A firm that rents automation to factories needs a floor-mounted six-axis arm for heavy handling and routing. Each unit changes customer several times a year. It is programmed by people who don't know it, runs two or three shifts in dust and splashes, and gets driven into the ends of its travel. Such a crash may cost small exchangeable parts, but not a main part of the structure. When power fails, the load must stay where it is. A swapped unit should be at work again without the cell being measured anew.

The arm comes with a routing spindle of about 5 kW, which the customer can take off to fit a tool of his own. A separate cabinet holds the drives, the spindle's inverter and the safety circuit. This is a middle-priced machine: low upkeep counts for more than the lowest purchase price.

| Need | Target or limit |
|---|---|
| Yearly volume | 400 |
| Payload | 200 kg, its centre of mass up to 230 mm beyond the tool face and 200 mm off its axis |
| Equipment on the forearm | 70 kg more |
| Working zone of the wrist centre | 2,100 mm from the vertical axis, at 200 to 1,700 mm above the floor |
| Swing about the vertical | a full turn, no dead sector |
| Joint speed | 75°/s at the three main joints, 95°/s at the wrist |
| Repeatability | ±0.3 mm |
| Swapped unit, error from its footing | 1 mm at full reach |
| Fixed floor area | 1.2 × 1.3 m |
| Mass with floor mounting and spindle | 1,700 kg |
| Tool face | ISO 9409-1-160-6-M10 |
| Supply | 400 V, three-phase |
| Sealing | IP64 |

---

**1. Put the shoulder in front of the vertical axis**

The shoulder stands 410 mm out and 890 mm above the floor, near the middle of the working zone's height. The farthest corner of the zone is then √(1,690² + 810²) = 1,874 mm away. Two links of 900 would fall short. I take 1,000 each; with a 45 mm drop at the elbow they span 2,001 mm, so the elbow is still bent at the corner.

With the shoulder on the vertical axis, the same corner would be 2,251 mm away. The links would be a fifth longer, and the A1 motor would lose its place on the axis.

**2. Carry part of the load on springs**

At full stretch the payload alone puts 1,962 N × 2.44 m = 4,800 N m on A2. With the links and the forearm's equipment I estimate 9,500 N m. A 36 N m motor through 201:1 at 80 % gives 5,800 N m, and the reducer is rated at 7,000. So A2 needs help.

- A gas cylinder would be slimmer, but its pressure must be checked and topped up, which suits rental badly.
- Three nested steel springs need neither. Together they have about 53 N/mm. With the link arm level they pull 22.7 kN on a 212 mm lever and take off 4,800 N m.

The worst pose is about 50° forward with the forearm level, because there the springs' help has fallen faster than the load. I estimate that 5,700 N m remain. That is 98 % of the rating, and the tightest margin in the arm.

**3. Choose the drives axis by axis**

| Axis | Steady need, N m | Drive, rated / peak, N m | Speed |
|---|---|---|---|
| A1 | acceleration only | 5,800 / 14,500 | 88°/s |
| A2 | 5,700 (estimate) | 5,800 / 14,500 | 88°/s |
| A3 | about 3,400 | 4,900 / 12,000 | 92°/s |
| A4 | 950 | 1,450 / 2,390 | 110°/s |
| A5 | 950 | 1,090 / 1,530 | 110°/s |
| A6 | 390 | 840 / 1,270 | 170°/s |

The wrist's 950 N m is 1,962 N × √(0.44² + 0.2²) m for the payload; the hand's own weight adds a few per cent. A1 to A3 have cycloidal reducers, the wrist strain wave ones. All six are bought with their output bearings inside, so their seats are plain pilots and bolt circles, with pins added at the wrist. The suppliers must still confirm the tilting loads.

The ratings are for standstill. At 3,000 rpm the 5.4 kW motor has 17 N m left, so full load at full speed is for short moves only. The A2 brake holds 40 × 201 = 8,040 N m.

The A3 motor and reducer sit at the elbow. Driving A3 from the shoulder through a parallelogram would take some 75 kg off the elbow and save A2 about 740 N m, under a tenth of its load. That doesn't pay for another rod and its pivots.

**4. Keep the wrist motors behind the elbow**

Three 12 kg motors in the wrist would stand 1.4 m ahead of their place on the forearm's rear wall. That would add 36 × 9.81 × 1.4 = 490 N m to A3 and put them in the routing dust. On the rear wall they help to balance the load instead. The price is three nested shafts, three bevel pairs and four toothed belts.

- The A5 motor drives the centre shaft directly; the other two drive tubes round it through belts.
- Over its whole length the 16 mm centre shaft would whirl at about 2,150 rpm. A needle bearing at mid-span lifts that to about 8,000.
- The outer motors slide 3 mm either way to tension their belts. Rollers on eccentric posts tension the wrist's.

**5. Iron below, light alloy above**

Base and column are ductile iron, where mass does no harm. Link arm, forearm, wrist body and swivel housing are A356 in T6. A moment of 20 kN m gives about 25 MPa in the link arm's plain box section, against a yield of 180, so stiffness and pouring set its walls. Fatigue at its openings and the balancer's lug is still to be worked out. Screws that hold a link on light alloy bear on hardened washers.

**6. Let small parts take the crash**

- *A1* needs more than one turn, so a fixed stop won't do. A lug pushes a loose block along a trough onto a steel tube of 30 × 2.5. The peak torque is 14,500 / 0.31 = 47 kN there, or 217 MPa in the tube. In a full-speed crash the tube should fold at about 62 kN; 60 mm of folding takes 3.7 kJ.
- *A2 and A3* meet steel pins with polyurethane sleeves. The front A2 pin is 56 mm thick. I estimate that the drive's peak torque, with the load's weight on top, puts 105 kN on it at 111 mm from its lug: 680 MPa, about the yield of 42CrMo4 at that size. It is meant to bend and be replaced.
- *A5* has polyurethane buffers. A4 and A6 have no hard stops and rely on the controller.

**7. Give the swapped arm its old place**

The floor plate stays with the customer. Eight M24 bolts hold the base to it, and a round and a diamond pin 880 mm apart locate it. The base's pin holes have a position tolerance of 0.05 mm. Play and hole position add up to 0.12 mm across the pins, which is about 0.4 mm either way at the tool face. Each axis has a gauge cartridge for zeroing.

**8. Lead fifteen lines through a turning base**

Leads hung loose round the base would chafe over 370° of swing. They lie in a cable chain on a tray inside the shroud, and roll through an upright bend to a drum on the column. Bend radii of 120 and 107 mm are at least ten times the thickest lead in each layer. Two conduits climb the link arm's outside, where they can be changed.

**Making, at 400 a year**

- *Sand casting, then milling:* base, column, link arm, forearm, wrist body, swivel housing, wrist cover, connector box, and the balancer's band and ends. Metal dies would not pay at this size and volume. Large bores are cored, with 3 mm left on machined faces.
- *Turning with hobbed, milled or broached teeth:* shafts, pulleys and bevels. Input shafts and bevels are case-hardened 16MnCr5.
- *Laser cutting:* lids, tray, shroud, air panel and stop plates.
- *Bought:* motors, reducers, bearings, belts, cable chain, spindle and valves.

**Assembly and service**

1. Pin and bolt the base to its plate. Fit tray, A1 stop, connector box, A1 reducer and shroud.
2. Lower the column on with its drum, then add input shaft and motor.
3. Fit the A2 reducer, motor and stop pins, then the link arm.
4. Preload the balancer on a bench. Three long M12 screws hold its rod out while it is hung on; plugs replace them.
5. Mount the forearm with the A3 reducer, then belts, motor plate and wrist motors. The outer tube goes in from the neck, then come the A4 housing and reducer, then the middle tube.
6. Build the bevel cartridges on the bench. Bolt on the wrist body, push the centre shaft in, and shim the side gears into place. Then come the swivel housing with the A5 reducer, the hand's gears, the A6 reducer, the cross gears, the belts and the cover.
7. Lay the leads with the shroud off again, fill with oil, zero the axes, and fit flange and spindle.

Each outer wrist motor comes off alone with its pulley. The wrist belts' tension is measured through a plugged port in their cover.

**Check against the brief**

- *Payload and forearm equipment:* to be tested. By estimate A2 has 2 % in hand, and almost nothing when the wrist tilts the load's offset outward. The sum must be redone with weighed links before release; if it fails, A2 needs stiffer springs.
- *Working zone:* met, 2,001 mm of arm for 1,874; at the low corner A2 stands at 88° of its 93°.
- *Full turn:* met, ±185°.
- *Speed:* the gearing gives 88°/s at the slowest main joint and 110°/s at the slowest wrist joint; with the full load at full reach it is to be tested, once A2's mean torque over a working cycle is known: at 3,000 rpm its motor sustains only 2,700 N m.
- *Repeatability:* to be tested.
- *Swapped footing:* not fully shown; the pins alone keep within 1 mm. Each unit stands within about 0.4 mm of its true place, and two at opposite limits differ by 2 × (3.48 × 0.085 + 2.48 × 0.032) = 0.75 mm, the errors at the diamond and the round pin levered out to the tool face. With a position tolerance of 0.1 mm on the base's pin holes it would be 2 × (3.48 × 0.110 + 2.48 × 0.057) = 1.05 mm, a narrow miss, so they have 0.05 mm, which costs finer boring; to be tested. The base's tilt comes on top, so its foot and A1 seat need a parallelism tolerance, which the model lacks. Errors of zeroing and link length have to be added too.
- *Floor area:* met, 1.0 × 1.14 m of 1.2 × 1.3.
- *Mass:* the budget is 1,370 kg. My count of the parts is nearer 1,540, over budget and only 9 % inside the limit of 1,700; to be weighed before release.
- *Tool face and supply:* met, six M10 on a 160 mm circle, four of which hold the spindle; the motors take 400 V, three-phase.
- *Holding on power failure:* met. The brakes hold 8,040 N m against 5,700 at A2, 7,400 against 3,400 at A3, 2,880 against 950 at A4 and A5, and 1,800 against 390 at A6.
- *Crash at full speed:* to be tested, the front A2 pin first. Whether the castings outlast their pins has to be calculated before that. A5's 6 mm buffers must become thicker: the payload's ½ × 200 × 0.48² × 1.92² = 85 J means 28 kN over half that thickness. An overrun of A4 or A6 meets no stop and would strain the spindle's hose; the cabinet must limit both, which is still open.
- *IP64:* to be tested.
- *Price:* not costed.
- *Upkeep on two or three shifts:* not shown; the lives of reducers, springs and belts need a calculation.

Weak spots that remain:

- The bevels are hardened and shimmed but not lapped, so contact and noise need a trial run.
- Small voids may remain in the column and at the link arm's balancer lug; the first pours must show. If the lug or the column's pivot broke, A2 would have 9,500 N m on a brake of 8,040, and the load would fall. So every column and link arm is X-rayed there and scrapped if it has a void, which adds to its price. Sound pouring itself is a need still missed: before release the feeding has to be worked out with the foundry, by trial pours, until both places come out sound.
- While the spindle's hose is fitted, the controller must limit A4 and A6, and keep the hose's mast clear of the wrist and the column.

The model doesn't have the changed feeding yet.

design.py (build123d, millimetres) builds the pieces and their assembly, and ends with product, the parts list, where each made piece names the folder of its shop programs. Its other words: bodies: what moves as one, the first standing still; joins: how the copies of a body hold; joints: a tree, each at 0 in the pose drawn; stops: copies that meet at the end of a range; loops: pins that close a linkage; couples: gears, screws, belts and cables; followers: pushed along until they touch; springs: their two ends; cables: drawn only; order: each copy with the way it comes from, and how far; show: about six seconds of the product at work; stands: false if it is held, hung or bolted down; mounted: what a wall, door or bench holds; pushed: stays until it is moved on; yearly: how many are made in a year; spec: the ratings, loads, sizes and flows of such a product; drives: what moves each axis; tools: tool points with their payload; tolerances: datums, sizes and fits that matter, by piece. Part 1 of 6:

FILE: design.py
"""Six-axis heavy-payload industrial arm, 200 kg, with a spring counterbalance and a routing spindle."""

import math
from bisect import bisect
from collections import defaultdict, namedtuple
from functools import cache
from itertools import accumulate

from build123d import *


# ---- Axes and pose. The arm points to -x; the link arm lies on the +y side.
A2_OUT, A2_UP, LINK_LENGTH, FOREARM_LENGTH, A4_DROP, FLANGE_OUT = 410, 865, 1000, 1000, 45, 210
LEAN, PITCH, ROLL = 30, 3, -59  # link arm back from upright, forearm up from level, A4 from its zero
A2_FORWARD, A2_BACK, A3_FOLD, A3_OVER = 93, 40, 148, 120  # A2 from upright, A3 from stretched
A1_SWING, A4_SWING, A5_SWING, A6_SWING, OVERRUN = 185, 350, 120, 350, 2  # the stops lie within the overrun beyond each range
STOCK, PRINT = 3, 30  # left on cast faces and bores that are machined; how far a core reaches into the mould
EDGE_BREAK = 0.4  # on the cut rims that a hand meets
PILOT_PLAY, H6 = 0.08, 0.02  # over size of a milled seat for a bought pilot, and under size of that pilot

# ---- Metric screws: pitch, head diameter, key, clearance hole
METRIC = {3: (0.5, 5.5, 2.5, 3.4), 4: (0.7, 7, 3, 4.5), 5: (0.8, 8.5, 4, 5.5), 6: (1, 10, 5, 6.6), 8: (1.25, 13, 6, 9),
          10: (1.5, 16, 8, 11), 12: (1.75, 18, 10, 13.5), 16: (2, 24, 14, 17.5), 20: (2.5, 30, 17, 22), 24: (3, 36, 19, 25)}
TAP_DRILL = {3: 2.5, 4: 3.3, 5: 4.2, 6: 5, 8: 6.8, 10: 8.5, 12: 10.2, 16: 14, 20: 17.5, 24: 21}
WASHERS = {6: (6.4, 12, 1.6), 8: (8.4, 16, 1.6), 10: (10.5, 20, 2), 12: (13, 24, 2.5), 16: (17, 30, 3)}  # bore, outside, thick
SUNK_HEAD = 2.24  # countersunk heads, in diameters

WAYS = {"+x": Vector(1, 0, 0), "-x": Vector(-1, 0, 0), "+y": Vector(0, 1, 0), "-y": Vector(0, -1, 0), "+z": Vector(0, 0, 1), "-z": Vector(0, 0, -1)}

# A machined round face or bore: the way it looks, its floor and top along that axis, diameter, centre, lead-in chamfer, and what stands in its middle.
Seat = namedtuple("Seat", "way floor top d centre lead island", defaults=((0, 0), 0, 0))
# Holes from one face. kind: "drill", "ream", "flat" (spot face), "sink" (countersunk), "tap" (blind) or "tap through".
Holes = namedtuple("Holes", "way level points d depth kind", defaults=("drill",))
Slanted = namedtuple("Slanted", "holes plane")  # one hole, down the normal of a plane
Slots = namedtuple("Slots", "way level points width travel depth")  # milled, along the second coordinate
Spline = namedtuple("Spline", "module teeth")
Bevel = namedtuple("Bevel", "module teeth face")
Bearing = namedtuple("Bearing", "name bore outside width grams")


def tight(bearing, d):
    """The interference of a pressed bearing seat: m5 on a shaft and N7 in a bore; k5 and K6 for thin rings, which pass it on to their balls."""
    return 0.011 if d < 30 or bearing.outside <= 1.6 * bearing.bore else 0.018 if d < 50 else 0.024


def journal(bearing):
    return (bearing.bore + tight(bearing, bearing.bore)) / 2


def nest(bearing):
    return (bearing.outside - tight(bearing, bearing.outside)) / 2


def alloy_nest(bearing):
    """Light alloy grows more than the ring does, so its seats are tighter: this one still grips 40 K over the room, and takes a bearing with C4 play."""
    return (bearing.outside - round(0.00045 * bearing.outside, 2)) / 2


def polar(r, angle, centre=(0, 0)):
    return centre[0] + r * math.cos(math.radians(angle)), centre[1] + r * math.sin(math.radians(angle))


def circle_of(pcd, count, start=0, centre=(0, 0)):
    return [polar(pcd / 2, start + 360 * k / count, centre) for k in range(count)]


def moved(points, centre):
    return [(u + centre[0], v + centre[1]) for u, v in points]


def corners(u, v, centre=(0, 0)):
    return moved([(u, v), (-u, v), (-u, -v), (u, -v)], centre)


def spot(way, level, centre=(0, 0)):
    """The point at level along an axis; centre holds its other two coordinates, in the order x, y, z."""
    u, v = centre
    return {"x": Vector(level, u, v), "y": Vector(u, level, v), "z": Vector(u, v, level)}[way[-1]]


def facing(way, level=0, centre=(0, 0)):
    return Plane(origin=spot(way, level, centre), x_dir=(0, 1, 0) if way[-1] == "x" else (1, 0, 0), z_dir=WAYS[way])


def outline(points, way="+z", level=0, radius=0):
    """A flat face through points, square to an axis, with its corners rounded."""
    face = Face(Wire.make_polygon([spot(way, level, p) for p in points]))
    return face.fillet_2d(radius, face.vertices()) if radius else face


def chamfered(profile):
    """A closed half section (radius, z); a third number breaks that corner by so much."""
    points = []
    for before, here, after in zip([profile[-1], *profile], profile, [*profile[1:], profile[0]]):
        for other in (before, after) if len(here) > 2 else ():
            share = here[2] / math.dist(here[:2], other[:2])
            points.append((here[0] + (other[0] - here[0]) * share, here[1] + (other[1] - here[1]) * share))
        points += [here] if len(here) == 2 else []
    return points


def half_section(profile):
    return outline(chamfered(profile), "+y")


def spun(profile, plane=Plane.XY, radius=0):
    """The half section turned about the plane's normal; radius rounds its corners off the axis."""
    face = half_section(profile)
    face = face.fillet_2d(radius, [v for v in face.vertices() if v.X > 0.01]) if radius else face
    return Solid.revolve(face, 360, Axis.Z).moved(plane.location)


def barrel(axis, start, end, d, d_end=None, centre=(0, 0)):
    plane = facing(("+" if end > start else "-") + axis[-1], start, centre)
    return Solid.make_cone(d / 2, d_end / 2, abs(end - start), plane) if d_end else Solid.make_cylinder(d / 2, abs(end - start), plane)


def block(x, y, z):
    return Solid.make_box(x[1] - x[0], y[1] - y[0], z[1] - z[0], Plane((x[0], y[0], z[0])))


def tapered(*faces):
    return Solid.make_loft([face.outer_wire() for face in faces], ruled=True)


def drill_depth(holes):
    """Under a blind thread the drill goes two pitches deeper."""
    return holes.depth + 2 * METRIC[holes.d][0] if holes.kind == "tap" else holes.depth


def hole_tool(holes, plane):
    r, point = holes.d / 2, math.tan(math.radians(20))
    if holes.kind == "tap":
        core, deep = TAP_DRILL[holes.d] / 2, drill_depth(holes)
        low = [(r, -holes.depth), (core, -holes.depth), (core, -deep), (0, -deep - core * point)]
    else:
        low = [(r, -holes.depth), (0, -holes.depth - (0 if holes.kind == "flat" else r * point))]
    head = SUNK_HEAD * math.floor(holes.d) / 2 + 0.1
    return spun([(0, 0), *([(head, 0), (r, r - head)] if holes.kind == "sink" else [(r, 0)]), *low], plane)


def seat_tool(seat):
    r, high = seat.d / 2, abs(seat.top - seat.floor)
    mouth = [(r, high - seat.lead), (r + seat.lead, high)] if seat.lead else [(r, high)]
    return spun([(seat.island / 2, 0), (r, 0), *mouth, (seat.island / 2, high)], facing(seat.way, seat.floor, seat.centre))


def slot_tool(slots, at):
    r, half = slots.width / 2, slots.travel / 2
    rim = [edge for s in (1, -1) for edge in (Edge.make_line((s * r, -s * half), (s * r, s * half)), Edge.make_three_point_arc((s * r, s * half), (0, s * (half + r)), (-s * r, s * half)))]
    return Solid.extrude(Face(Wire(rim)), (0, 0, -slots.depth)).moved(facing(slots.way, slots.level, at).location)


def machine(*features):
    """Takes the seats, the slots, then the holes, out of the part that is being built."""
    seats = [seat_tool(cut) for cut in features if isinstance(cut, Seat)]
    holes = [hole_tool(cut, facing(cut.way, cut.level, p)) for cut in features if isinstance(cut, Holes) for p in cut.points]
    slanted = [hole_tool(cut.holes, cut.plane) for cut in features if isinstance(cut, Slanted)]
    slots = [slot_tool(cut, p) for cut in features if isinstance(cut, Slots) for p in cut.points]
    for tools in filter(None, (seats, slots, holes + slanted)):
        add(tools, mode=Mode.SUBTRACT, clean=False)


def slanted(plane, d, depth, kind="drill"):
    return Slanted(Holes("+z", 0, [(0, 0)], d, depth, kind), plane)


def clear(size):
    return METRIC[size][3]


def radial(r, angle, z):
    """A plane on a cylinder about z, looking outward."""
    return Plane((*polar(r, angle), z), x_dir=(0, 0, 1), z_dir=(*polar(1, angle), 0))


# ---- Zeroing: a gauge pushes the pin of a cartridge on one link into a notch on the next, with the link arm 30 degrees back, the forearm stretched,
# the column at 70 degrees and the wrist at its zeros. The pins are drawn at rest, GAUGE_GAP clear
SHORT_GAUGE_REACH, GAUGE_REACH, LONG_GAUGE_REACH, GAUGE_GAP, GAUGE_SLEEVE, NOTCH = 30, 38, 82, 2, 8, (4, 1)


def gauge_holes(way, level, at, wall):
    return Holes(way, level, [at], 12, 14, "tap"), Holes(way, level, [at], GAUGE_SLEEVE + 1, wall + 2)


# The arm's joints are dowelled with heavy slotted spring pins, ISO 8752. Free, they are 0.4 to 0.8 over their holes, so they sit without play and give where two hole patterns differ
DOWEL_WALLS = {6: 1.2, 8: 1.5, 10: 2, 12: 2.5}
DOWEL_IN_STEEL, DOWEL_IN_ALLOY = 10, 18  # how deep they stand in each; a set of them is its diameter and its places
DOWEL_GRIP = 0.03  # under size of the reamer, in the light alloy part that keeps the dowels


def dowel_holes(way, level, dowels, depth=DOWEL_IN_STEEL, grip=0):
    return Holes(way, level, dowels[1], dowels[0] - grip, depth + 1, "ream")


# ---- Sculpted bodies
def section(x, y0, y1, z0, z1, n, mid, slope, steps):
    """The outline across X at x: y0 to y1 wide at height mid, z0 to z1 high. n: 2 an ellipse, 6 nearly square, above and below. Both halves lean in from mid by slope, the draft."""
    y, half, edges = (y0 + y1) / 2, (y1 - y0) / 2, []
    for high, power in zip((z1 - mid, z0 - mid), n):
        lean = min(slope * abs(high), 0.6 * half)
        turns = [k * math.pi / 400 for k in range(401)]
        rise = [abs(math.sin(t)) ** (2 / power) if 0 < k < 400 else 0 for k, t in enumerate(turns)]
        fine = [Vector(x, y + (half - lean * r) * math.copysign(abs(math.cos(t)) ** (2 / power), math.cos(t)), mid + high * r) for t, r in zip(turns, rise)]
        run = [0, *accumulate((b - a).length for a, b in zip(fine, fine[1:]))]
        spots = [(bisect(run, s := run[-1] * k / steps) - 1, s) for k in range(1, steps)]
        points = [fine[0], *(fine[i] + (fine[i + 1] - fine[i]) * ((s - run[i]) / (run[i + 1] - run[i])) for i, s in spots), fine[-1]]
        ways = [Vector(0, -lean, way * high).normalized() * (run[-1] / steps) for way in (1, -1)]
        edges.append(Edge.make_spline(points, ways, parameters=list(range(steps + 1)), scale=False))
    return Wire(edges)


def round_end(row, depth):
    """Rows that close an end as a barrel about the pull."""
    x, y0, y1, z0, z1, *fullness, mid = row
    y = (y0 + y1) / 2
    shares = [(f, 1 - (1 - f) ** 4 * 0.6) for f in (0.12, 0.2, 0.3, 0.4, 0.5, 0.6, 0.7, 0.8, 0.87, 0.93, 0.97, 0.99, 1)]
    return [(x + depth * (1 - math.sqrt(1 - f * f)), y + (y0 - y) * f, y + (y1 - y) * f, mid + (z0 - mid) * g, mid + (z1 - mid) * g, *fullness, mid) for f, g in shares]


def even(rows, count):
    """Rows at even steps, on curves that pass through the given ones and never overshoot them."""
    steps = [math.hypot(b[0] - a[0], max(abs(v - u) for u, v in zip(a[1:5], b[1:5]))) for a, b in zip(rows, rows[1:])]
    rates = [[(v - u) / h for u, v in zip(a, b)] for a, b, h in zip(rows, rows[1:], steps)]
    slopes = [rates[0], *([2 * p * q / (p + q) if p * q > 0 else 0 for p, q in zip(a, b)] for a, b in zip(rates, rates[1:])), rates[-1]]
    out = []
    for i in range(count):
        s, k = i * sum(steps) / (count - 1), 0
        while k < len(steps) - 1 and s > steps[k]:
            s, k = s - steps[k], k + 1
        t, h = s / steps[k], steps[k]
        out.append([(1 + 2 * t) * (1 - t) ** 2 * a + t * (1 - t) ** 2 * h * p + t * t * (3 - 2 * t) * b + t * t * (t - 1) * h * q for a, b, p, q in zip(rows[k], rows[k + 1], slopes[k], slopes[k + 1])])
    return out


def sculpted(rows, at, mid=0, start=0, end=0, count=24, steps=12, draft=1.5):
    """A smooth solid along X through rows (x, y0, y1, z0, z1, n above, n below), parted at Z = mid. start, end: the radius of a barrel end."""
    rows = [(*row, mid) for row in rows]
    rows = (round_end(rows[0], start) if start else rows[:1]) + rows[1:-1] + (round_end(rows[-1], -end)[::-1] if end else rows[-1:])
    rows = even(rows, count)
    near = [(rows[max(k - 1, 0)], rows[min(k + 1, count - 1)]) for k in range(count)]
    steep = [min(math.hypot(1, max(abs(b[1] - a[1]), abs(b[2] - a[2])) / (b[0] - a[0])), 4) for a, b in near]
    return Solid.make_loft([at * section(*r[:5], r[5:7], mid, math.tan(math.radians(draft)) * s, steps) for r, s in zip(rows, steep)])


ALONG_X = Plane(origin=(0, 0, 0), x_dir=(1, 0, 0), z_dir=(0, 1, 0))  # rows: x, z both ways, y from and to
ALONG_Z = Plane(origin=(0, 0, 0), x_dir=(0, 0, 1), z_dir=(0, 1, 0))  # rows: z, x from and to, y from and to


# ---- Teeth
SPLINE_PLAY = 0.03  # a close side fit


def involute(radius, base):
    angle = math.acos(min(base / radius, 1))
    return math.tan(angle) - angle


def tooth_half(radius, module, teeth, play):
    """Half the angle, in radians, of a 20 degree involute tooth at that radius."""
    pitch = module * teeth / 2
    base = pitch * math.cos(math.radians(20))
    return (math.pi * module / 2 - play) / (2 * pitch) + involute(pitch, base) - involute(radius, base)


def spline_radius(spline, modules=1):
    return spline.module * (spline.teeth / 2 + modules)


def spline_points(spline, hub=False):
    """The outline of a hobbed spline, or of the broached hub that takes it; a tooth lies on +x."""
    radii = [spline_radius(spline, k) for k in ((-0.75, 0, 1.15) if hub else (-1.25, 0, 1))]
    flank = [(r, math.degrees(tooth_half(r, *spline, 0 if hub else SPLINE_PLAY))) for r in radii]
    return [polar(r, 360 * k / spline.teeth + side * half) for k in range(spline.teeth) for side in (-1, 1) for r, half in flank[::-side]]


def broach(spline, start, end):
    extrude(outline(spline_points(spline, hub=True), level=start), end - start, dir=(0, 0, 1), mode=Mode.SUBTRACT)


def hob(spline, start, end):
    gaps = Face(Wire.make_circle(spline_radius(spline, 3), Plane.XY.offset(start)), [outline(spline_points(spline), level=start).outer_wire()])
    extrude(gaps, end - start, dir=(0, 0, 1), mode=Mode.SUBTRACT)


def run_out(spline):
    return math.ceil(10.5 * math.sqrt(spline.module))


def splined_end(spline, end, length, inward):
    """Half section of a shaft end, from its tip inward: the spline, then the neck where the hob runs out."""
    tip, neck = spline_radius(spline), round(spline_radius(spline, -1.25) - 0.2, 1)
    return [(tip, end, 0.5), (tip, end + inward * length), (neck, end + inward * length), (neck, end + inward * (length + run_out(spline)))]


BEVEL_TIP, BEVEL_ROOT, BEVEL_PLAY = 0.8, 1.05, 0.03


def cone_point(bevel, modules, share=1):
    """(radius, distance from the apex) on a mitre gear's back cone, so many modules over the pitch cone."""
    pitch, over = bevel.module * bevel.teeth / 2, modules * bevel.module * math.sqrt(0.5)
    return (pitch + over) * share, (pitch - over) * share


def toe_share(bevel):
    return 1 - bevel.face / (bevel.module * bevel.teeth * math.sqrt(0.5))


def bevel_flank(bevel):
    """One flank of the tooth gap on +x, at the heel, from root to tip; the apex is the origin."""
    virtual, points = bevel.teeth * math.sqrt(2), []
    for modules in (-BEVEL_ROOT, -0.5, 0, 0.4, BEVEL_TIP + 0.15):
        radius = bevel.module * (virtual / 2 + modules)
        half = math.pi / bevel.teeth - tooth_half(radius, bevel.module, virtual, BEVEL_PLAY * bevel.module) * math.sqrt(2)
        r, z = cone_point(bevel, modules)
        points.append(Vector(r * math.cos(half), r * math.sin(half), z))
    return points


def bevel_blank(bevel):
    """Half section of the toothed rim: toe cone, tip cone and back cone."""
    toe = toe_share(bevel)
    return [cone_point(bevel, -BEVEL_ROOT - 0.3, toe), cone_point(bevel, BEVEL_TIP, toe), cone_point(bevel, BEVEL_TIP), cone_point(bevel, -BEVEL_ROOT - 0.3)]


def cut_bevel_teeth(bevel):
    flank = bevel_flank(bevel)
    gap = [*flank, *(Vector(p.X, -p.Y, p.Z) for p in flank[::-1])]
    cutter = Solid.make_loft([Wire.make_polygon([p * share for p in gap]) for share in (toe_share(bevel) - 0.05, 1.05)], ruled=True)
    add([cutter.rotate(Axis.Z, 360 * k / bevel.teeth) for k in range(bevel.teeth)], mode=Mode.SUBTRACT)


# Timing pulleys: HTD 8M, 28 teeth
PULLEY_TEETH, PULLEY_R, PULLEY_FLANGE_R, BELT_BACK, BELT_WIDTH = 28, 35, 40, 2.6, 20
GROOVE_DEPTH, GROOVE_R, GROOVE_TIP_R = 3.6, 2.65, 0.9


def groove_arcs():
    """The groove on +x, clockwise round the pulley: a tip radius, the round root, a tip radius."""
    root, tip, apart = Vector(PULLEY_R - GROOVE_DEPTH + GROOVE_R, 0), PULLEY_R - GROOVE_TIP_R, GROOVE_R + GROOVE_TIP_R
    angle = math.degrees(math.acos((root.X ** 2 + tip ** 2 - apart ** 2) / (2 * root.X * tip)))
    rim = [polar(PULLEY_R, side * angle) for side in (1, -1)]
    flank = [root + (Vector(polar(tip, side * angle)) - root) * (GROOVE_R / apart) for side in (1, -1)]
    return [RadiusArc(rim[0], flank[0], GROOVE_TIP_R).edge(), Edge.make_three_point_arc(flank[0], (PULLEY_R - GROOVE_DEPTH, 0), flank[1]), RadiusArc(flank[1], rim[1], GROOVE_TIP_R).edge()]


GROOVE = groove_arcs()


def cut_pulley_teeth(start, end):
    mouth = [GROOVE[-1] @ 1, (GROOVE[-1] @ 1) * 1.05, (GROOVE[0] @ 0) * 1.05, GROOVE[0] @ 0]
    groove = Face(Wire([*GROOVE, *(Edge.make_line(a, b) for a, b in zip(mouth, mouth[1:]))]))
    with BuildSketch(Plane.XY.offset(start)) as grooves:
        with PolarLocations(0, PULLEY_TEETH):
            add(groove)
    extrude(grooves.sketch, end - start, dir=(0, 0, 1), mode=Mode.SUBTRACT)


# ---- Bought motors and reducers, and what mates with them
Motor = namedtuple("Motor", "frame pilot pcd screw flange body_end length bore rotor taper")
MAIN_MOTOR = Motor(frame=192, pilot=180, pcd=215, screw=12, flange=16, body_end=235, length=280, bore=160, rotor=100, taper=0.86)  # IEC flange FF215
WRIST_MOTOR = Motor(frame=155, pilot=130, pcd=165, screw=10, flange=14, body_end=172, length=192, bore=126, rotor=78, taper=0.96)  # IEC flange FF165
MOTOR_PILOT_DEPTH, MOTOR_NOSE, WRIST_NOSE, SOCKET_DEPTH = 5, 10, 58, 32
Reducer = namedtuple("Reducer", "flange_d flange pcd count pilot pilot_length back_d back carrier gear")
BIG_REDUCER = Reducer(flange_d=395, flange=28, pcd=374, count=24, pilot=353, pilot_length=24, back_d=326, back=76, carrier=300, gear=-76)
A3_REDUCER = Reducer(flange_d=326, flange=26, pcd=305, count=20, pilot=284, pilot_length=16, back_d=266, back=46, carrier=256, gear=-46)
CASE_END, CARRIER_FACE, INPUT_GEAR_D, INPUT_GEAR_LENGTH, CARRIER_PILOT = 56, 68, 46, 78, 7  # from the case's seat
BIG_CARRIER_HOLES = [polar(125, 90 * k + a) for k in range(4) for a in (-27, -9, 9, 27)]
CARRIER_OIL_HOLE = (0, -108)
A3_CARRIER_SMALL = [polar(115, 120 * k + a) for k in range(3) for a in (-32.5, -19.5, -6.5, 6.5, 19.5, 32.5)]
A3_CARRIER_LARGE = [polar(88, 120 * k + a) for k in range(3) for a in (-11, 11)]
INPUT_SPLINE, OUTER_SPLINE, MIDDLE_SPLINE, INNER_SPLINE, NOSE_SPLINE = Spline(1, 27), Spline(1, 47), Spline(1, 32), Spline(0.7, 19), Spline(1, 24)
BIG_BEVEL, SMALL_BEVEL = Bevel(3.5, 20, 12), Bevel(2.5, 16, 9)
INPUT_SHAFT_D, SEAL_D, SEAL_WIDTH, NOSE_HOLE = 30, 47, 7, 44
B3202 = Bearing("double-row angular contact bearing 3202 2RS 15x35x15.9", 15, 35, 15.9, 70)
B5902 = Bearing("needle roller and angular contact ball bearing NKIB 5902 15x28x20", 15, 28, 20, 52)
FAR_NEEDLES = (18, 24, 16)  # HK1816
B6907 = Bearing("ball bearing 6907 2RS C4 35x55x10", 35, 55, 10, 75)
B6909 = Bearing("ball bearing 6909 2RS C4 45x68x12", 45, 68, 12, 125)
B6912 = Bearing("ball bearing 6912 2RS C4 60x85x13", 60, 85, 13, 190)
B6915 = Bearing("ball bearing 6915 2RS C4 75x105x16", 75, 105, 16, 360)
B3206 = Bearing("double-row angular contact bearing 3206 2RS 30x62x23.8", 30, 62, 23.8, 290)
GE70 = Bearing("maintenance-free spherical plain bearing GE70 2RS 70x105x49", 70, 105, 49, 1550)
GE70_OUTER, GE70_BALL = 40, 92  # the width of its outer ring, and its sphere
B22208 = Bearing("spherical roller bearing 22208 2RS 40x80x23", 40, 80, 23, 530)


def motor_holes(motor, centre=(0, 0)):
    return circle_of(motor.pcd, 4, 45, centre)


def case_holes(reducer, centre=(0, 0)):
    return circle_of(reducer.pcd, reducer.count, 180 / reducer.count, centre)


def turned_by(points, angle, centre=(0, 0)):
    return [polar(math.hypot(u, v), math.degrees(math.atan2(v, u)) + angle, centre) for u, v in points]


# ---- Floor plate and base frame (z = 0 on the foot face)
FLOOR_PLATE = (1000, 1140, 25)
FOOT_BOLTS = [p for k in range(4) for p in turned_by([(425, -100), (425, 100)], 90 * k)]  # M24
FOOT_PINS, FOOT_PIN_D, FOOT_PIN_POSITION = [(0, 440), (0, -440)], 20, {"Floor plate": 0.1, "Base frame": 0.05}  # the plate stays, so its error is the same for every unit
DIAMOND_PLAY, DIAMOND_LAND = 0.1, 3  # under size of the diamond pin's head, and the width of its two lands: the holes' distance may differ by 0.3 either way
ANCHORS = [(x, side * y) for x, y in ((385, 305), (345, 355), (295, 400), (-295, 400), (-385, 305)) for side in (1, -1)]
BASE_DATUM = -472  # a flat where the gate was
PAD_TOP, BASE_PARTING, ARM_TOP, A1_SEAT = 40, 6, 90, 342
PAD = [(384, -168), (440, -160), (476, -124), (476, 124), (440, 160), (384, 168)]
BASE_ARM = [(190, -125), (368, -232), (432, -166), (394, -136), (394, 136), (432, 166), (368, 232), (190, 125)]
BASE_ARM_TOP = [(190, -115), (350, -215), (404, -168), (376, -139), (376, 139), (404, 168), (350, 215), (190, 115)]
ARM_POCKET, POCKET_ROOT_R = [(190, -97), (358, -200), (358, 200), (190, 97)], 240  # its inner end follows the pedestal, so that the wall between them is even
PEDESTAL = [(0, BASE_PARTING), (238, BASE_PARTING), (206, A1_SEAT + STOCK), (0, A1_SEAT + STOCK)]
PEDESTAL_ROOM = [(0, BASE_PARTING - PRINT), (219, BASE_PARTING - PRINT), (222, BASE_PARTING), (200, 245), (0, 245)]
A1_WELL = [(0, 260), (166, 260), (173.5, 312), (175, 380), (0, 380)]
FOOT_RIM = [(386, BASE_PARTING), (438, BASE_PARTING), (434, 38), (390, 38)]
POST_X, POST_HALF, POST_TOP, POST_DRAFT = (342, 388), 128, 380, 1.5
SHROUD_R, SHROUD_T, SHROUD_TOP, SHROUD_SPAN, SHROUD_MIDDLE, SHROUD_SCREWS, SHROUD_SCREW_Z, SHROUD_HOLE = 364, 2, 434, 157, 101, (-75, 0, 75), 106, 7
BASE_JACK_HOLES = [polar(412, 90 * k + a) for k in range(4) for a in (39, 51)]  # M10, to level the foot
SHROUD_ANGLES = [side * SHROUD_MIDDLE + a for side in (1, -1) for a in SHROUD_SCREWS]
SHROUD_PLANES = [Plane((*polar(SHROUD_R, a), SHROUD_SCREW_Z), z_dir=(*polar(1, a), 0)) for a in SHROUD_ANGLES]
A1_DRAIN = radial(214, 150, 272)  # the filler is on top, in the column's table
# A1's trailing stop: a lug under the table pushes a loose block along its trough on the post, and onto a crush tube at either end. The tube bears the drive's peak torque (47 kN)
# and folds at about 62 kN; 60 of its length take 3.7 kJ, and A1 brings 3.3 kJ at full speed and reach with 200 kg. After such a crash the stop is replaced
STOP_R, STOP_WIDTH, STOP_ARC, STOP_HEIGHT, STOP_LUG_HEIGHT, TROUGH_WIDTH = 310, 40, 9, 50, 18, 42.5  # the block and the lug are alike in radius, width and arc
STOP_SWING, CRUSH_TUBE = A1_SWING + OVERRUN - 180 + STOP_ARC, (30, 2.5, 90)  # outside, wall, length
STOP_PLATE, STOP_EAR, STOP_FLOOR_T, STOP_FRAME_T, STOP_SCREWS = ((272, 360), 86), ((320, 380), 128), 8, 32, [(365, y) for y in (-100, -35, 35, 100)]
A1_GAUGE_R = 349
# The cable chain lies on a tray inside the shroud, and rolls through an upright bend to a drum that turns with the column. The bend stands at LOOP_ANGLE as drawn,
# and goes half as far as A1; its radius is ten diameters of the thickest lead or more, in either layer
TRAY_Z, TRAY_T, TRAY_R, TRAY_SCREWS = ARM_TOP + 24, 4, (229, 362), [polar(353, a + 1.6) for a in SHROUD_ANGLES]
LOOP_DRUM_R, LOOP_DRUM_T, LOOP_DRUM_Z, LOOP_DRUM_SPAN, LOOP_DRUM_MIDDLE, LOOP_DRUM_SCREWS, LOOP_DRUM_SCREW_Z = 230, 3, (160, 436), 224, 157, (-104, 0, 104), 424
LOOP_ANGLE, CHAIN_ENDS, CHAIN_BANDS, CHAIN_HEIGHT, CHAIN_BRACKET, CHAIN_FLANGE = 161, (60, 55), (241, 339), 32, 20, 8  # the fixed end, then the moving one
Layer = namedtuple("Layer", "bend first pitch row leads")  # its bend's radius; the innermost lead's distance from A1, and the step to the next; x of its row in the table; the leads' diameters
LAYERS = (Layer(120, 251, 13, 232, {"spindle": 12, "A3 power": 12, "A4 power": 10, "A5 power": 10, "A6 power": 10, "A1 power": 12, "A2 power": 12}),
          Layer(107, 251, 11, 216, {"air": 8, "valves": 7, "A3 resolver": 8, "A4 resolver": 7, "A5 resolver": 7, "A6 resolver": 7, "A1 resolver": 8, "A2 resolver": 8}))
Lead = namedtuple("Lead", "d r bend slot turn")  # turn: the angle at which it leaves the chain's circle for its hole in the table
LEADS = {name: Lead(d, layer.first + k * layer.pitch, layer.bend, (layer.row, 16 - 19 * k), 22 - 3 * k) for layer in LAYERS for k, (name, d) in enumerate(layer.leads.items())}
CHAIN_LOW = TRAY_Z + TRAY_T
CHAIN_MIDDLE = CHAIN_LOW + CHAIN_HEIGHT / 2 + sum(layer.bend for layer in LAYERS) / 2
CHAIN_HIGH = 2 * CHAIN_MIDDLE - CHAIN_LOW
CHAIN_FOOT_SCREWS, CHAIN_DRUM_SCREWS = [(CHAIN_BANDS[0] - 3, 0), (CHAIN_BANDS[1] + 4, 0)], (CHAIN_HIGH - CHAIN_HEIGHT - 12, CHAIN_HIGH + 12)
BASE_CUTS = [
    Seat("+z", A1_SEAT, A1_SEAT + 5, 440),
    Seat("+z", A1_SEAT - BIG_REDUCER.pilot_length - 2, A1_SEAT, BIG_REDUCER.pilot + PILOT_PLAY, lead=1),
    *(Seat("+z", PAD_TOP, PAD_TOP + 6, 50, p) for p in FOOT_BOLTS),
    Holes("+z", PAD_TOP, FOOT_BOLTS, clear(24), PAD_TOP + 2),
    Holes("+z", PAD_TOP + STOCK, FOOT_PINS, FOOT_PIN_D, PAD_TOP + 8, "ream"),
    Holes("+z", 38, BASE_JACK_HOLES, 10, 36, "tap through"),
    Holes("+z", A1_SEAT, case_holes(BIG_REDUCER), 12, 26, "tap"),
    *(slanted(plane, 6, 14, "tap") for plane in SHROUD_PLANES),
    slanted(A1_DRAIN, 12, 16, "tap"),
    slanted(A1_DRAIN, 8, 54),
    Holes("+z", POST_TOP, STOP_SCREWS, 16, 28, "tap"),
    Holes("+z", TRAY_Z, TRAY_SCREWS, 5, 11, "tap"),
]

# ---- Connector box on the base's post (z = 0 on the post's face), and the resolver board in it
BOX, BOX_WALL, BOX_FLOOR, BOX_LID_T, BOX_HEIGHT = (280, 170, 85), 6, 8, 4, 285
BOX_SCREWS, BOX_LID_SCREWS = corners(100, 50), corners(131, 76)
BOX_PORTS, BOX_PORT_D = {"Power": (62, -46), "Signal": (62, 0), "Tool": (62, 46)}, 42
PORT_RINGS = {"Power": {"A6 power": 30, "A3 power": 90, "A4 power": 150, "A1 power": 210, "A5 power": 270, "A2 power": 330},
              "Signal": {"A1 resolver": 30, "A6 resolver": 90, "A4 resolver": 150, "A3 resolver": 210, "A5 resolver": 270, "A2 resolver": 330},
              "Tool": {"spindle": 195, "air": 270, "valves": 345}}  # at which angle each lead passes its port
PORT_LEADS = {name: polar(13, angle, BOX_PORTS[port]) for port, ring in PORT_RINGS.items() for name, angle in ring.items()}
GASKET_T, LID_GAP, BASE_EARTH, LID_EARTH = 1.5, 1, (110, 0), (-45, 0)
BOARD, BOARD_AT, BOARD_POST = (150, 90, 1.6), (-48, 0), 12
BOARD_HOLES = [(x, y) for x in (-70, 0, 70) for y in (40, -40)]
MOTOR_SOCKET_AT, DATA_SOCKET_AT, TOOL_SOCKET_AT, AIR_INLET_AT = (45, -46), (-85, 30), (45, 46), (-85, -35)
SOCKET_CUT_OUT, SOCKET_SCREWS = (112, 35), corners(65, 17.5)  # industrial connector, size 24B
DATA_CUT_OUT, DATA_SCREWS = 26, corners(16, 16)
POST_FACE = Pos(POST_X[1] - (BOX_HEIGHT - ARM_TOP) * math.tan(math.radians(POST_DRAFT)), 0, BOX_HEIGHT) * Rot(0, -POST_DRAFT, 0) * facing("+x").location
BASE_CUTS += [slanted(Plane(POST_FACE * Pos(*p, 0)), *hole) for points, hole in ((BOX_SCREWS, (8, 20, "tap")), (BOX_PORTS.values(), (BOX_PORT_D, 46))) for p in points]
BASE_CUTS += [slanted(Plane(POST_FACE * Pos(*BASE_EARTH, 0)), 6, 14, "tap")]

# ---- Rotating column (same origin as the base frame)
A2 = (-A2_OUT, A2_UP)
TABLE_DATUM = 386  # a flat where the gate was
TABLE_R, TABLE_UNDER, TABLE_TOP, A1_MOTOR_FACE = 390, 440, 460, 448
A1_CARRIER = A1_SEAT + CARRIER_FACE
REDUCER_Y, A2_MOTOR_Y, A2_WALL_Y, MOUTH_Y, HOOD_WALL = 100, -80, -48, -305, 13
HOOD = {  # y: outline about A2, from the chin over the top to the heel
    REDUCER_Y + STOCK: [(75, -412), (-20, -305), (-125, -200), (-192, -98), (-210, 0), (-181, 104), (-104, 180), (0, 207), (104, 180), (181, 104), (210, 0), (226, -200), (238, -412)],
    0: [(60, -412), (-45, -315), (-145, -212), (-208, -108), (-226, -5), (-194, 104), (-112, 177), (0, 203), (108, 176), (186, 100), (217, -5), (230, -200), (240, -412)],
    -110: [(72, -412), (-55, -320), (-158, -227), (-220, -120), (-236, -12), (-203, 104), (-118, 175), (0, 199), (112, 171), (190, 95), (222, -15), (240, -200), (248, -412)],
    -205: [(110, -412), (-52, -320), (-160, -234), (-221, -128), (-236, -18), (-204, 100), (-122, 174), (-5, 197), (108, 167), (188, 88), (228, -20), (256, -200), (264, -412)],
    -272: [(160, -412), (-25, -292), (-142, -217), (-204, -119), (-220, -13), (-191, 99), (-115, 165), (-10, 185), (97, 157), (178, 80), (226, -25), (262, -200), (272, -412)],
    MOUTH_Y: [(195, -412), (5, -250), (-117, -190), (-182, -101), (-199, -6), (-171, 97), (-107, 153), (-15, 168), (80, 144), (157, 66), (206, -32), (230, -200), (238, -412)],
}
HEEL_HOLLOW = 10  # the heel's skin is so hollow beside the far wall; the room follows it, so that the wall stays even
MOUTH = [(-177, -3), (-151, 88), (-98, 132), (-20, 146), (62, 124), (134, 55), (182, -37), (204, -128), (188, -183), (101, -201), (-7, -198), (-98, -161), (-159, -86)]
A2_CUP = [(0, A2_MOTOR_Y - STOCK), (124, A2_MOTOR_Y - STOCK, 2), (128, -6, 5), (190, 10, 4), (200, 95), (0, 95)]
A2_WELL = [(0, A2_WALL_Y + STOCK), (110, A2_WALL_Y + STOCK, 4), (114, 8, 4), (166, 22, 4), (173.5, 70), (174, 150), (0, 150)]
NEAR_WALL = [(-250, -283, 940), (-150, -289, 850), (-59, -286, 790), (75, -267, 731), (200, -236, 694), (312, -194, 681)]  # x, y and z of the crest
FAR_WALL = [(-262, 80, 1004), (-200, 92, 1002), (-140, 118, 950), (-14, 178, 843), (145, 160, 737), (250, 114, 694), (315, 96, 680)]  # it runs into the pivot's boss with its whole thickness, inside the boss's face
WALL_CREST, WALL_FOOT = 16, 29
PIVOT, TAIL_R, TAIL_Y = (312, 622), 70, (-215, 130)
TAIL_WALL = [(314, -190), (338, -100), (348, 0), (336, 120)]
FORK_BOSSES, FORK_LOW = [(-120, 689), (17, 689)], 545  # M12, for the transport forks
FORK_HOLES = [(x, z) for x, top in FORK_BOSSES for z in (top, FORK_LOW)]
# The stops of A2 and A3: a tempered pin, set deep in a cast horn, with a polyurethane sleeve where the link arm meets it
STOP_PIN_END, BUFFER_LENGTH = 240, 50
SLEEVE_SEAT = STOP_PIN_END - BUFFER_LENGTH
Horn = namedtuple("Horn", "pin face depth d boss collar sleeve")  # the pin's name, the level of the horn's face, the socket's depth and diameter, the horn's diameter, where the pin's collar begins, the sleeve's outside
A2_HORN, A3_HORN = Horn("Stop pin", 176, 52, 48, 80, 176, 64), Horn("Elbow stop pin", 150, 80, 48, 104, 150, 64)  # in iron and in light alloy
# The front pin catches the falling arm. It bears the drive's peak torque with the load's weight on top (105 kN); in a crash at full speed it bends,
# at 170 to 260 kN, takes up the 2.5 kJ within 6 degrees of A2 and is replaced. Its lug, which is one with the hood and the reducer's cup
FRONT_HORN = Horn("Front stop pin", 104, 110, 56, 112, SLEEVE_SEAT - 6, 88)
A2_BUFFER_R, A2_BUFFER_OFF, FRONT_BUFFER_OFF, HORN_ROOT, MOTOR_WAY_D = 298, 43, 47, 54, 298  # the rear horn keeps out of the way by which the A1 motor is lowered
REAR_BUFFER_ANGLE, FRONT_BUFFER_ANGLE = 90 - A2_BACK - A2_BUFFER_OFF, 90 + A2_FORWARD + FRONT_BUFFER_OFF
REAR_BUFFER, FRONT_BUFFER = (polar(A2_BUFFER_R, a, A2) for a in (REAR_BUFFER_ANGLE, FRONT_BUFFER_ANGLE))
FRONT_LUG_Y, FRONT_LUG_ROOT = -22, (160, 102)  # its far end; how far out, and how far to each side, its flanks start
FRONT_LUG_ROOM, FRONT_LUG_ROOM_Y = [(200, -60), (252, -36), (252, 36), (200, 60)], (-2, 74)  # it is cored out from the hood's room
REAR_BRACE = (Vector(-112, 146, 888), Vector(30, 176, 785), 54, 26)  # from the rear horn along the wall: its ends, and its diameter at each
A2_OIL_PLUGS = [polar(152, a, A2) for a in (140, -110)]  # the filler, which sets the level at 85 % of the room, and the drain
CABLE_SLOT, SLOT_AT, SLOT_SCREWS = (150, 62), (224, -50), [(215, -142), (215, 42)]
HARNESS_WINDOW, HOOD_WINDOW = (110, 505), (-205, 560)
CLAMP_SCREW_X, HOLDER_AT = 66, (-120, 285)
HOLDER_SCREWS = moved([(0, CLAMP_SCREW_X), (0, -CLAMP_SCREW_X)], HOLDER_AT)
TABLE_HOLES = [polar(362, a) for a in (45, 65, 88, -60, -80, -100)]  # M10, for extra fittings
HOOD_PAD, HOOD_PAD_Z, HOOD_BOSS, HOOD_BOSS_Z = (-400, -75), 1073, (-272, -195), 1022
A2_GAUGE_R, A2_GAUGE_ANGLE, A2_GAUGE_END, A2_GAUGE_FACE = 245, 30, 150, REDUCER_Y + CARRIER_FACE - CARRIER_PILOT - GAUGE_GAP - LONG_GAUGE_REACH
A1_GAUGE, A2_GAUGE = polar(A1_GAUGE_R, -70), polar(A2_GAUGE_R, A2_GAUGE_ANGLE, A2)
PIVOT_SEAT = (GE70.width + GE70_OUTER) / 2
LOOP_DRUM_PLANES = [radial(LOOP_DRUM_R, LOOP_DRUM_MIDDLE + a, LOOP_DRUM_SCREW_Z) for a in LOOP_DRUM_SCREWS]


def horn_seats(horn, at):
    """A pin stops on its collar if that lies on the horn's face, and else on the socket's floor."""
    return Seat("+y", horn.face, horn.face + 5, horn.boss + 6, at), Seat("+y", horn.face - horn.depth - 2 * (horn.collar == horn.face), horn.face, horn.d, at, 1)


COLUMN_CUTS = [
    Seat("-z", A1_CARRIER - CARRIER_PILOT, A1_CARRIER - CARRIER_PILOT - 5, 360),
    Seat("-z", A1_CARRIER, A1_CARRIER - CARRIER_PILOT, BIG_REDUCER.carrier + PILOT_PLAY, lead=1),
    Seat("-z", A1_CARRIER + SEAL_WIDTH, A1_CARRIER, SEAL_D, lead=0.5),
    Seat("+z", A1_MOTOR_FACE, A1_MOTOR_FACE + 6, 276),
    Seat("+z", A1_MOTOR_FACE - MOTOR_PILOT_DEPTH, A1_MOTOR_FACE, MAIN_MOTOR.pilot + PILOT_PLAY, lead=1),
    Seat("+z", A1_CARRIER + SEAL_WIDTH - 1, A1_MOTOR_FACE - MOTOR_PILOT_DEPTH, NOSE_HOLE),
    Seat("+y", REDUCER_Y, REDUCER_Y + 30, 404, A2),
    Seat("+y", REDUCER_Y - BIG_REDUCER.pilot_length - 2, REDUCER_Y, BIG_REDUCER.pilot + PILOT_PLAY, A2, 1),
    Seat("+y", A2_WALL_Y, A2_WALL_Y + 5, 80, A2),
    Seat("+y", A2_WALL_Y - SEAL_WIDTH, A2_WALL_Y, SEAL_D, A2, 0.5),
    Seat("+y", TAIL_Y[1], TAIL_Y[1] + 45, 2 * TAIL_R + 8, PIVOT),
    Seat("+y", TAIL_Y[1] - PIVOT_SEAT, TAIL_Y[1], 2 * nest(GE70), PIVOT, 1),
    *horn_seats(A2_HORN, REAR_BUFFER),
    *horn_seats(FRONT_HORN, FRONT_BUFFER),
    Seat("-y", A2_MOTOR_Y, A2_MOTOR_Y - 5, 258, A2),
    Seat("-y", A2_MOTOR_Y + MOTOR_PILOT_DEPTH, A2_MOTOR_Y, MAIN_MOTOR.pilot + PILOT_PLAY, A2, 1),
    Seat("-y", A2_WALL_Y - SEAL_WIDTH + 1, A2_MOTOR_Y + MOTOR_PILOT_DEPTH, NOSE_HOLE, A2),
    Seat("-y", TAIL_Y[0], TAIL_Y[0] - 30, GE70.outside + 11, PIVOT),  # within the boss, so that the near wall stays whole
    Seat("-y", TAIL_Y[0] + PIVOT_SEAT, TAIL_Y[0], 2 * nest(GE70), PIVOT, 1),
    Holes("+z", A1_MOTOR_FACE, BIG_CARRIER_HOLES, clear(16), 41),
    Holes("+z", A1_MOTOR_FACE, motor_holes(MAIN_MOTOR), 12, 25, "tap"),
    Holes("+z", TABLE_TOP, TABLE_HOLES, clear(10), 24),
    Holes("+z", TABLE_TOP, HOLDER_SCREWS + SLOT_SCREWS, 8, 24, "tap through"),
    Holes("+z", TABLE_TOP, [A1_GAUGE], 12, 24, "tap through"),
    Holes("+z", A1_MOTOR_FACE, [CARRIER_OIL_HOLE], 12, 14, "tap"),
    Holes("+z", A1_MOTOR_FACE, [CARRIER_OIL_HOLE], 8, 41),
    *(slanted(plane, 6, 14, "tap") for plane in LOOP_DRUM_PLANES),
    *gauge_holes("-y", A2_GAUGE_FACE, A2_GAUGE, A2_GAUGE_END - A2_GAUGE_FACE),
    Holes("+y", REDUCER_Y, case_holes(BIG_REDUCER, A2), 12, 26, "tap"),
    Holes("-y", A2_MOTOR_Y, motor_holes(MAIN_MOTOR, A2), 12, 25, "tap"),
    Holes("-y", FRONT_LUG_Y, [FRONT_BUFFER], 12, FRONT_HORN.face - FRONT_HORN.depth - FRONT_LUG_Y + 2),  # vents the socket, and takes a drift
    Holes("-y", -5, A2_OIL_PLUGS, 12, 32, "tap through"),
    Holes("-y", -320, FORK_HOLES, 12, 70, "tap through"),
    Holes("+y", 210, FORK_HOLES, clear(12), 112),
]

# ---- Link arm (origin on A2, z along the link)
LINK_MID, LINK_FACE, LINK_WEB, LINK_BACK = 215, REDUCER_Y + CARRIER_FACE, 205, 332
LINK_ROWS = [(-190, -190, 190, 166, 236, 3, 5), (60, -184, 184, 166, 300, 3.2, 5), (230, -166, 166, 166, 328, 3.4, 4.6), (550, -152, 152, 167, 328, 3.4, 4.2),
             (800, -147, 147, 167, 318, 3.4, 4.4), (930, -153, 153, 166, 296, 3.4, 5), (1155, -155, 155, 166, 262, 3.4, 5)]

LINK_ROOM = [(90, -95, 95, 210, 262, 3, 3), (150, -144, 144, 191, 290, 3.2, 4), (200, -152, 152, 184, 306, 3.3, 4.4), (250, -149, 149, 182, 313, 3.4, 4.6), (550, -137, 137, 182, 313, 3.4, 4.2),
             (770, -131, 131, 182, 304, 3.4, 4.4), (845, -130, 130, 186, 292, 3.3, 4.2), (880, -110, 110, 196, 278, 3.2, 4), (915, -65, 65, 212, 268, 3, 3)]
HUB_RECESS_D, HEAD_RECESS_D, HEAD = 304, 268, (0, LINK_LENGTH)
CRANK_R, CRANK_ANGLE, CRANK_FACE = 212, -33, LINK_BACK  # the counterbalance's pin
CRANK = polar(CRANK_R, CRANK_ANGLE)
CRANK_LUG, CRANK_LUG_TOP = turned_by([(110, -74), (142, -96), (222, -36), (222, 36), (142, 96), (110, 74)], CRANK_ANGLE), 285
CRANK_PIN_D, CRANK_PIN_DEPTH, CRANK_INNER, WEB_RELIEFS = 50, 112, 180, (200, 128)
LINK_CLAMPS, CLAMP_PLATE, CLAMP_PLATE_Z = (290, 720), (196, 104, 3), 368
CLAMP_PLATE_SCREWS = corners(84, 36, (0, CLAMP_PLATE_Z))
LINK_BACK_SCREWS = [(side * CLAMP_SCREW_X, z) for z in LINK_CLAMPS for side in (1, -1)] + CLAMP_PLATE_SCREWS
LINK_VENT, LINK_VENT_D, LINK_VENT_FACE = (15, 575), 30, 169
HUB_COVER_Y, HUB_COVER_POSTS = 228, circle_of(150, 4, 45)
A3_SMALL, A3_LARGE = turned_by(A3_CARRIER_SMALL, 90, HEAD), turned_by(A3_CARRIER_LARGE, 90, HEAD)
HEAD_DISH_D, HUB_PLUGS = 130, circle_of(90, 2)  # the plugs close the holes by which the casting is bolted down for milling
A2_NOTCH, A3_GAUGE_R, A3_GAUGE_FACE, GAUGE_EAR = polar(A2_GAUGE_R, A2_GAUGE_ANGLE + 30), 185, 200, (168, 222)
A3_GAUGE = (0, LINK_LENGTH + A3_GAUGE_R)
LINK_CUTS = [
    *(Seat("-y", LINK_FACE - CARRIER_PILOT, LINK_FACE - CARRIER_PILOT - 5, d, at) for d, at in ((360, (0, 0)), (310, HEAD))),
    Seat("-y", LINK_FACE, LINK_FACE - CARRIER_PILOT, BIG_REDUCER.carrier + PILOT_PLAY, lead=1),
    Seat("-y", LINK_FACE, LINK_FACE - CARRIER_PILOT, A3_REDUCER.carrier + PILOT_PLAY, HEAD, 1),
    Seat("+y", CRANK_FACE - CRANK_PIN_DEPTH, CRANK_FACE, CRANK_PIN_D, CRANK, 1),
    Seat("-y", CRANK_INNER + STOCK, CRANK_INNER - 1, 58, CRANK),
    Holes("+y", LINK_WEB + STOCK, BIG_CARRIER_HOLES + A3_LARGE, 32, STOCK, "flat"),
    Holes("+y", LINK_WEB + STOCK, A3_SMALL, 25, STOCK, "flat"),
    Holes("+y", LINK_WEB + STOCK, HUB_PLUGS, 12, 22, "tap through"),
    Holes("+y", GAUGE_EAR[1], [A3_GAUGE], 26, GAUGE_EAR[1] - A3_GAUGE_FACE, "flat"),
    Holes("+y", A3_GAUGE_FACE, [A3_GAUGE], 12, A3_GAUGE_FACE - GAUGE_EAR[0] + 4, "tap through"),
    Holes("-y", LINK_FACE - CARRIER_PILOT - STOCK, [A2_NOTCH], 40, STOCK, "flat"),
    Holes("-y", LINK_FACE - CARRIER_PILOT, [A2_NOTCH], *NOTCH),
    Holes("+y", LINK_WEB, BIG_CARRIER_HOLES + A3_LARGE, clear(16), 40),
    Holes("+y", LINK_WEB, A3_SMALL, clear(12), 40),
    Holes("+y", HUB_COVER_Y, HUB_COVER_POSTS, 6, 14, "tap"),
    Holes("+y", LINK_BACK, LINK_BACK_SCREWS, 8, 17, "tap"),
    Holes("-y", LINK_VENT_FACE - 4, [LINK_VENT], 44, 4, "flat"),
    Holes("-y", LINK_VENT_FACE, [LINK_VENT], LINK_VENT_D, 20, "flat"),
]

# ---- Counterbalance (origin on its pivot, z toward the link arm's pin)
BALANCER_Y, DRUM_D, DRUM_WALL, DRUM, DRUM_MOUTH = 372, 324, 8, (-245, 320), 308.8
HEAD_DEPTH, HEAD_FLOOR, HEAD_SPIGOT, HEAD_BORE, HEAD_BOSS = 52, 36, 8, 50, 66
TIE_D, TIE_RODS, EAR_TOP = 12, [polar(183, a) for a in (57, 123, 237, 303)], 24
BAND_WIDTH, BAND_R, BAND_PAD, PIVOT_FLANGE, PIVOT_SCREWS = 52, 174, 200, 20, circle_of(108, 6)
ROD_D, ROD_THREAD, EYE_R, EYE_WIDTH, EYE_NECK = 40, 24, 54, 40, 100
DISC_Z, DISC_T, SPRING_STEP = -128, 18, 4  # the face that the outer spring bears on, as drawn
SPRINGS = {"Outer spring": (25, 286, 8), "Middle spring": (20, 226, 10), "Inner spring": (14, 176, 12)}  # wire, outside, active coils
SPRING_FREE = 800

# ---- Forearm (origin on A4, under A3)
A3 = (0, A4_DROP)
NECK_R, NECK_X, REAR_X, MOTOR_PLATE_T, A3_MOTOR_Y, A3_FLOOR = 114, -480, 270, 20, -115, 50
FOREARM_ROWS = [(NECK_X - STOCK, 114, 114, 114, 2), (-420, 114, 114, 114, 2), (-340, 116, 120, 114, 2.1), (-230, 131, 148, 113, 2.5), (-130, 157, 182, 112, 3), (-13, 188, 212, 110, 3.8),
                (146, 228, 243, 107, 5), (REAR_X + STOCK, 256, 256, 106, 6)]  # x, below, above, half width, fullness
FOREARM_ROOM = [(NECK_X - 20, 63, 63, 63, 2), (-455, 65, 65, 65, 2), (-400, 99, 99, 99, 2), (-340, 102, 106, 101, 2.1), (-230, 117, 134, 100, 2.5), (-130, 143, 168, 99, 3), (-13, 174, 198, 97, 3.8),
                (146, 213, 226, 94, 5), (205, 223, 229, 92, 5.4), (245, 226, 226, 78, 5.6), (REAR_X + 20, 224, 224, 77, 5.6)]
A3_WELL = [(0, A3_FLOOR), (135, A3_FLOOR), (139, 80), (140, 140), (0, 140)]
A3_CUP = (34, 130, 306, 390)  # y from and to, and the diameter at each: it flares, so that it meets the flank well outside the reducer's seat
MOTOR_PITCH, BRIDGE_X = 160, (188, 211)
MOTOR_X = REAR_X + MOTOR_PLATE_T
PLATE_SCREWS = [(side * 88, z) for side in (1, -1) for z in range(-170, 171, 68)]
NECK_PCD, NECK_SPIGOT = 164, 136
NECK_SCREWS = circle_of(NECK_PCD, 12, 15)
NECK_STUDS = Holes("-x", NECK_X, NECK_SCREWS[8:10], TAP_DRILL[10], 66)  # the two lowest are drilled through, for the studs of the milling fixture
A3_BUFFER_R, A3_BUFFER_ANGLE = 258, (A3_OVER + 360 - A3_FOLD) / 2
A3_BUFFER = polar(A3_BUFFER_R, A3_BUFFER_ANGLE, A3)
HORN_PAD, HORN_PAD_Y = turned_by([(140, -40), (A3_BUFFER_R, -40), (300, 40), (260, 90), (120, 90)], A3_BUFFER_ANGLE, A3), 78  # the flank is thicker inside, from the stop's horn to the reducer's cup
PLATE_DOWELS, NECK_DOWELS = (8, [(91, 0), (-91, 0)]), (10, circle_of(NECK_PCD, 2))
LOAD_PADS, LOAD_PAD_Y = [(225, 150), (225, -150)], 116  # M8, for extra loads
PANEL_X, PANEL_PAD_Y, PANEL_SCREWS = -272, A3_MOTOR_Y, [(-245, -45), (-245, 45)]
TOP_PAD, TOP_PAD_Z = (-350, 20), 145
HORN_CROWN_D, HORN_SHOULDER_Z = 80, TOP_PAD_Z - 2  # on top the stop's horn is slimmer, and leaves the conduit clamp its room
TOP_PAD_SCREWS = moved([(CLAMP_SCREW_X, 0), (-CLAMP_SCREW_X, 0)], TOP_PAD)
REGULATOR_AT, CLIP_AT, SIDE_PAD_Y = (-20, -135), (170, 40), -114
FLANK_STUDS = [*PANEL_SCREWS, REGULATOR_AT]  # drilled through both walls for the studs of the milling fixture; on the far side they are plugged, and take extra loads
FLANK_HOLES = [Holes(way, level, FLANK_STUDS, TAP_DRILL[8], 42) for way, level in (("-y", PANEL_PAD_Y), ("+y", LOAD_PAD_Y))]
BELT_PORT, BELT_PORT_Z, TOP_BOSS, TOP_BOSS_Z, RING_PAD = (212, 0), 257, (-190, 0), 169, (-440, -12)
A3_NOTCH, A3_NOTCH_Y, SIDE_BOSS = (-A3_GAUGE_R, A4_DROP), A3_GAUGE_FACE - LONG_GAUGE_REACH - GAUGE_GAP, (78, -108)
# Filler and vent with the arm level, drains with it turned over; each lies midway between two of the reducer's screws
A3_OIL_PLUGS, A3_OIL_Z = [(x, 66) for x, _ in circle_of(A3_REDUCER.pcd, A3_REDUCER.count, 90)[:2]], A4_DROP + 158
FOREARM_CUTS = [
    Seat("+y", REDUCER_Y, REDUCER_Y + 20, 334, A3),
    Seat("+y", REDUCER_Y - A3_REDUCER.pilot_length - 2, REDUCER_Y, A3_REDUCER.pilot + PILOT_PLAY, A3, 1),
    Seat("+y", A3_FLOOR - 2, A3_FLOOR + 2, 80, A3),
    Seat("+y", A3_FLOOR - 2 - SEAL_WIDTH, A3_FLOOR - 2, SEAL_D, A3, 0.5),
    Seat("+y", 30, A3_FLOOR - 2 - SEAL_WIDTH, 36, A3),
    *horn_seats(A3_HORN, A3_BUFFER),
    Seat("-y", A3_MOTOR_Y + MOTOR_PILOT_DEPTH, A3_MOTOR_Y, MAIN_MOTOR.pilot + PILOT_PLAY, A3, 1),
    Seat("-y", -76, A3_MOTOR_Y + MOTOR_PILOT_DEPTH, NOSE_HOLE, A3),
    Seat("-x", NECK_X, NECK_X - STOCK - 1, 2 * NECK_R + 10),
    Seat("-x", NECK_X + 10, NECK_X, NECK_SPIGOT, lead=1),
    Seat("+x", BRIDGE_X[1], BRIDGE_X[1] + 5, 100),
    Seat("+x", BRIDGE_X[1] - B6912.width, BRIDGE_X[1], 2 * alloy_nest(B6912), lead=0.5),
    Seat("+x", BRIDGE_X[0] - 3, BRIDGE_X[1] - B6912.width, 78),
    Holes("+y", REDUCER_Y, case_holes(A3_REDUCER, A3), 12, 28, "tap"),
    Holes("+y", A3_NOTCH_Y, [A3_NOTCH], *NOTCH),
    Holes("+y", LOAD_PAD_Y, LOAD_PADS + FLANK_STUDS, 8, 14, "tap"),
    *FLANK_HOLES,
    Holes("-y", A3_MOTOR_Y, motor_holes(MAIN_MOTOR, A3), 12, 25, "tap"),
    Holes("-y", PANEL_PAD_Y, PANEL_SCREWS, 8, 15, "tap"),
    Holes("-y", SIDE_PAD_Y, [REGULATOR_AT, CLIP_AT], 8, 14, "tap"),
    Holes("-x", NECK_X, NECK_SCREWS, 10, 25, "tap"),
    dowel_holes("-x", NECK_X, NECK_DOWELS, DOWEL_IN_ALLOY, DOWEL_GRIP),
    NECK_STUDS,
    Holes("+x", REAR_X, PLATE_SCREWS, 8, 21, "tap"),
    Holes("+z", TOP_PAD_Z, TOP_PAD_SCREWS, 8, 17, "tap"),
    Holes("+z", BELT_PORT_Z, [BELT_PORT], 24, 36, "tap through"),
    dowel_holes("+x", REAR_X, PLATE_DOWELS, DOWEL_IN_ALLOY, DOWEL_GRIP),
    Holes("+z", TOP_BOSS_Z, [TOP_BOSS], 12, 13, "tap"),
    Holes("+z", TOP_PAD_Z, [RING_PAD], 12, 13, "tap"),
    Holes("+z", A3_OIL_Z + 12, A3_OIL_PLUGS, 12, 45, "tap through"),
]

# ---- A4 housing and reducer (x as on the forearm)
A4_SEAT, A4_FLANGE, A4_PILOT, A4_CASE_SCREWS = -613, 12, 186, circle_of(206, 16, 11.25)
A4_GAUGE_X, A4_GAUGE_ANGLE, NECK_FLANGE = -572, 193, 16

# ---- Wrist body (origin at the wrist centre, y along A5, x toward the forearm)
WRIST_REAR, APEX_X, GAP_Y, GAP_X, BOX_FACE, COVER_TOP, CAP_FACE = 348, 247.5, (-128, 72), 152, 112, 157, -175
WRIST_ROWS = [(-103, -103, 103, -168, 60, 6, 7), (40, -103, 103, -168, 60, 6, 7), (115, -103, 103, -166, 70, 5, 5.5), (175, -103, 103, -146, 90, 3.4, 3.6),
              (240, -104, 104, -110, 103, 2.3, 2.4), (290, -105, 105, -105, 105, 2, 2), (335, -105, 105, -105, 105, 2, 2)]
BELT_BOX_R, BELT_ROOM_R, BELT_FLOOR = 80, 61, 90
WRIST_SCREWS, WRIST_SCREW_SEAT = [polar(48, a) for a in range(45, 316, 30)], 318
GEAR_MOUTH_D, GEAR_LID_D, GEAR_LID_FLATS, GEAR_LID_T, GEAR_LID_SCREWS = 114, 136, 124, 4, circle_of(125, 4, 45)
COVER_SCREWS = [*(polar(70, a) for a in (120, 160, 200, 240)), *(polar(70, a, (APEX_X, 0)) for a in (-60, -20, 20, 60)), *((x, side * 70) for x in (45, 124, 203) for side in (1, -1))]
A5_BOSS, A5_BOSS_FACE, FORK_ROOT_R = 190, -97, 55
STOP_OFF, STOP_ALONG, NOSE_TAPER = 105, 153, 10  # the stop faces lie beside the hand's nose at the ends of its swing; it meets their buffers within the overrun
A5_STOPS = [Rot(0, side * A5_SWING, 0) * facing("-z" if side > 0 else "+z", side * STOP_OFF, (-STOP_ALONG, 0)).location * Rot(0, -NOSE_TAPER, 0) for side in (1, -1)]
WRIST_OIL_PLUGS = [("-z", -97, (205, 36)), ("+z", 97, (205, 36))]  # drain and filler of the bevel gears' room
WRIST_WEEP_PLUG = ("-z", -77, (255, 96))  # of the dry belt room: it tells of a leaking seal
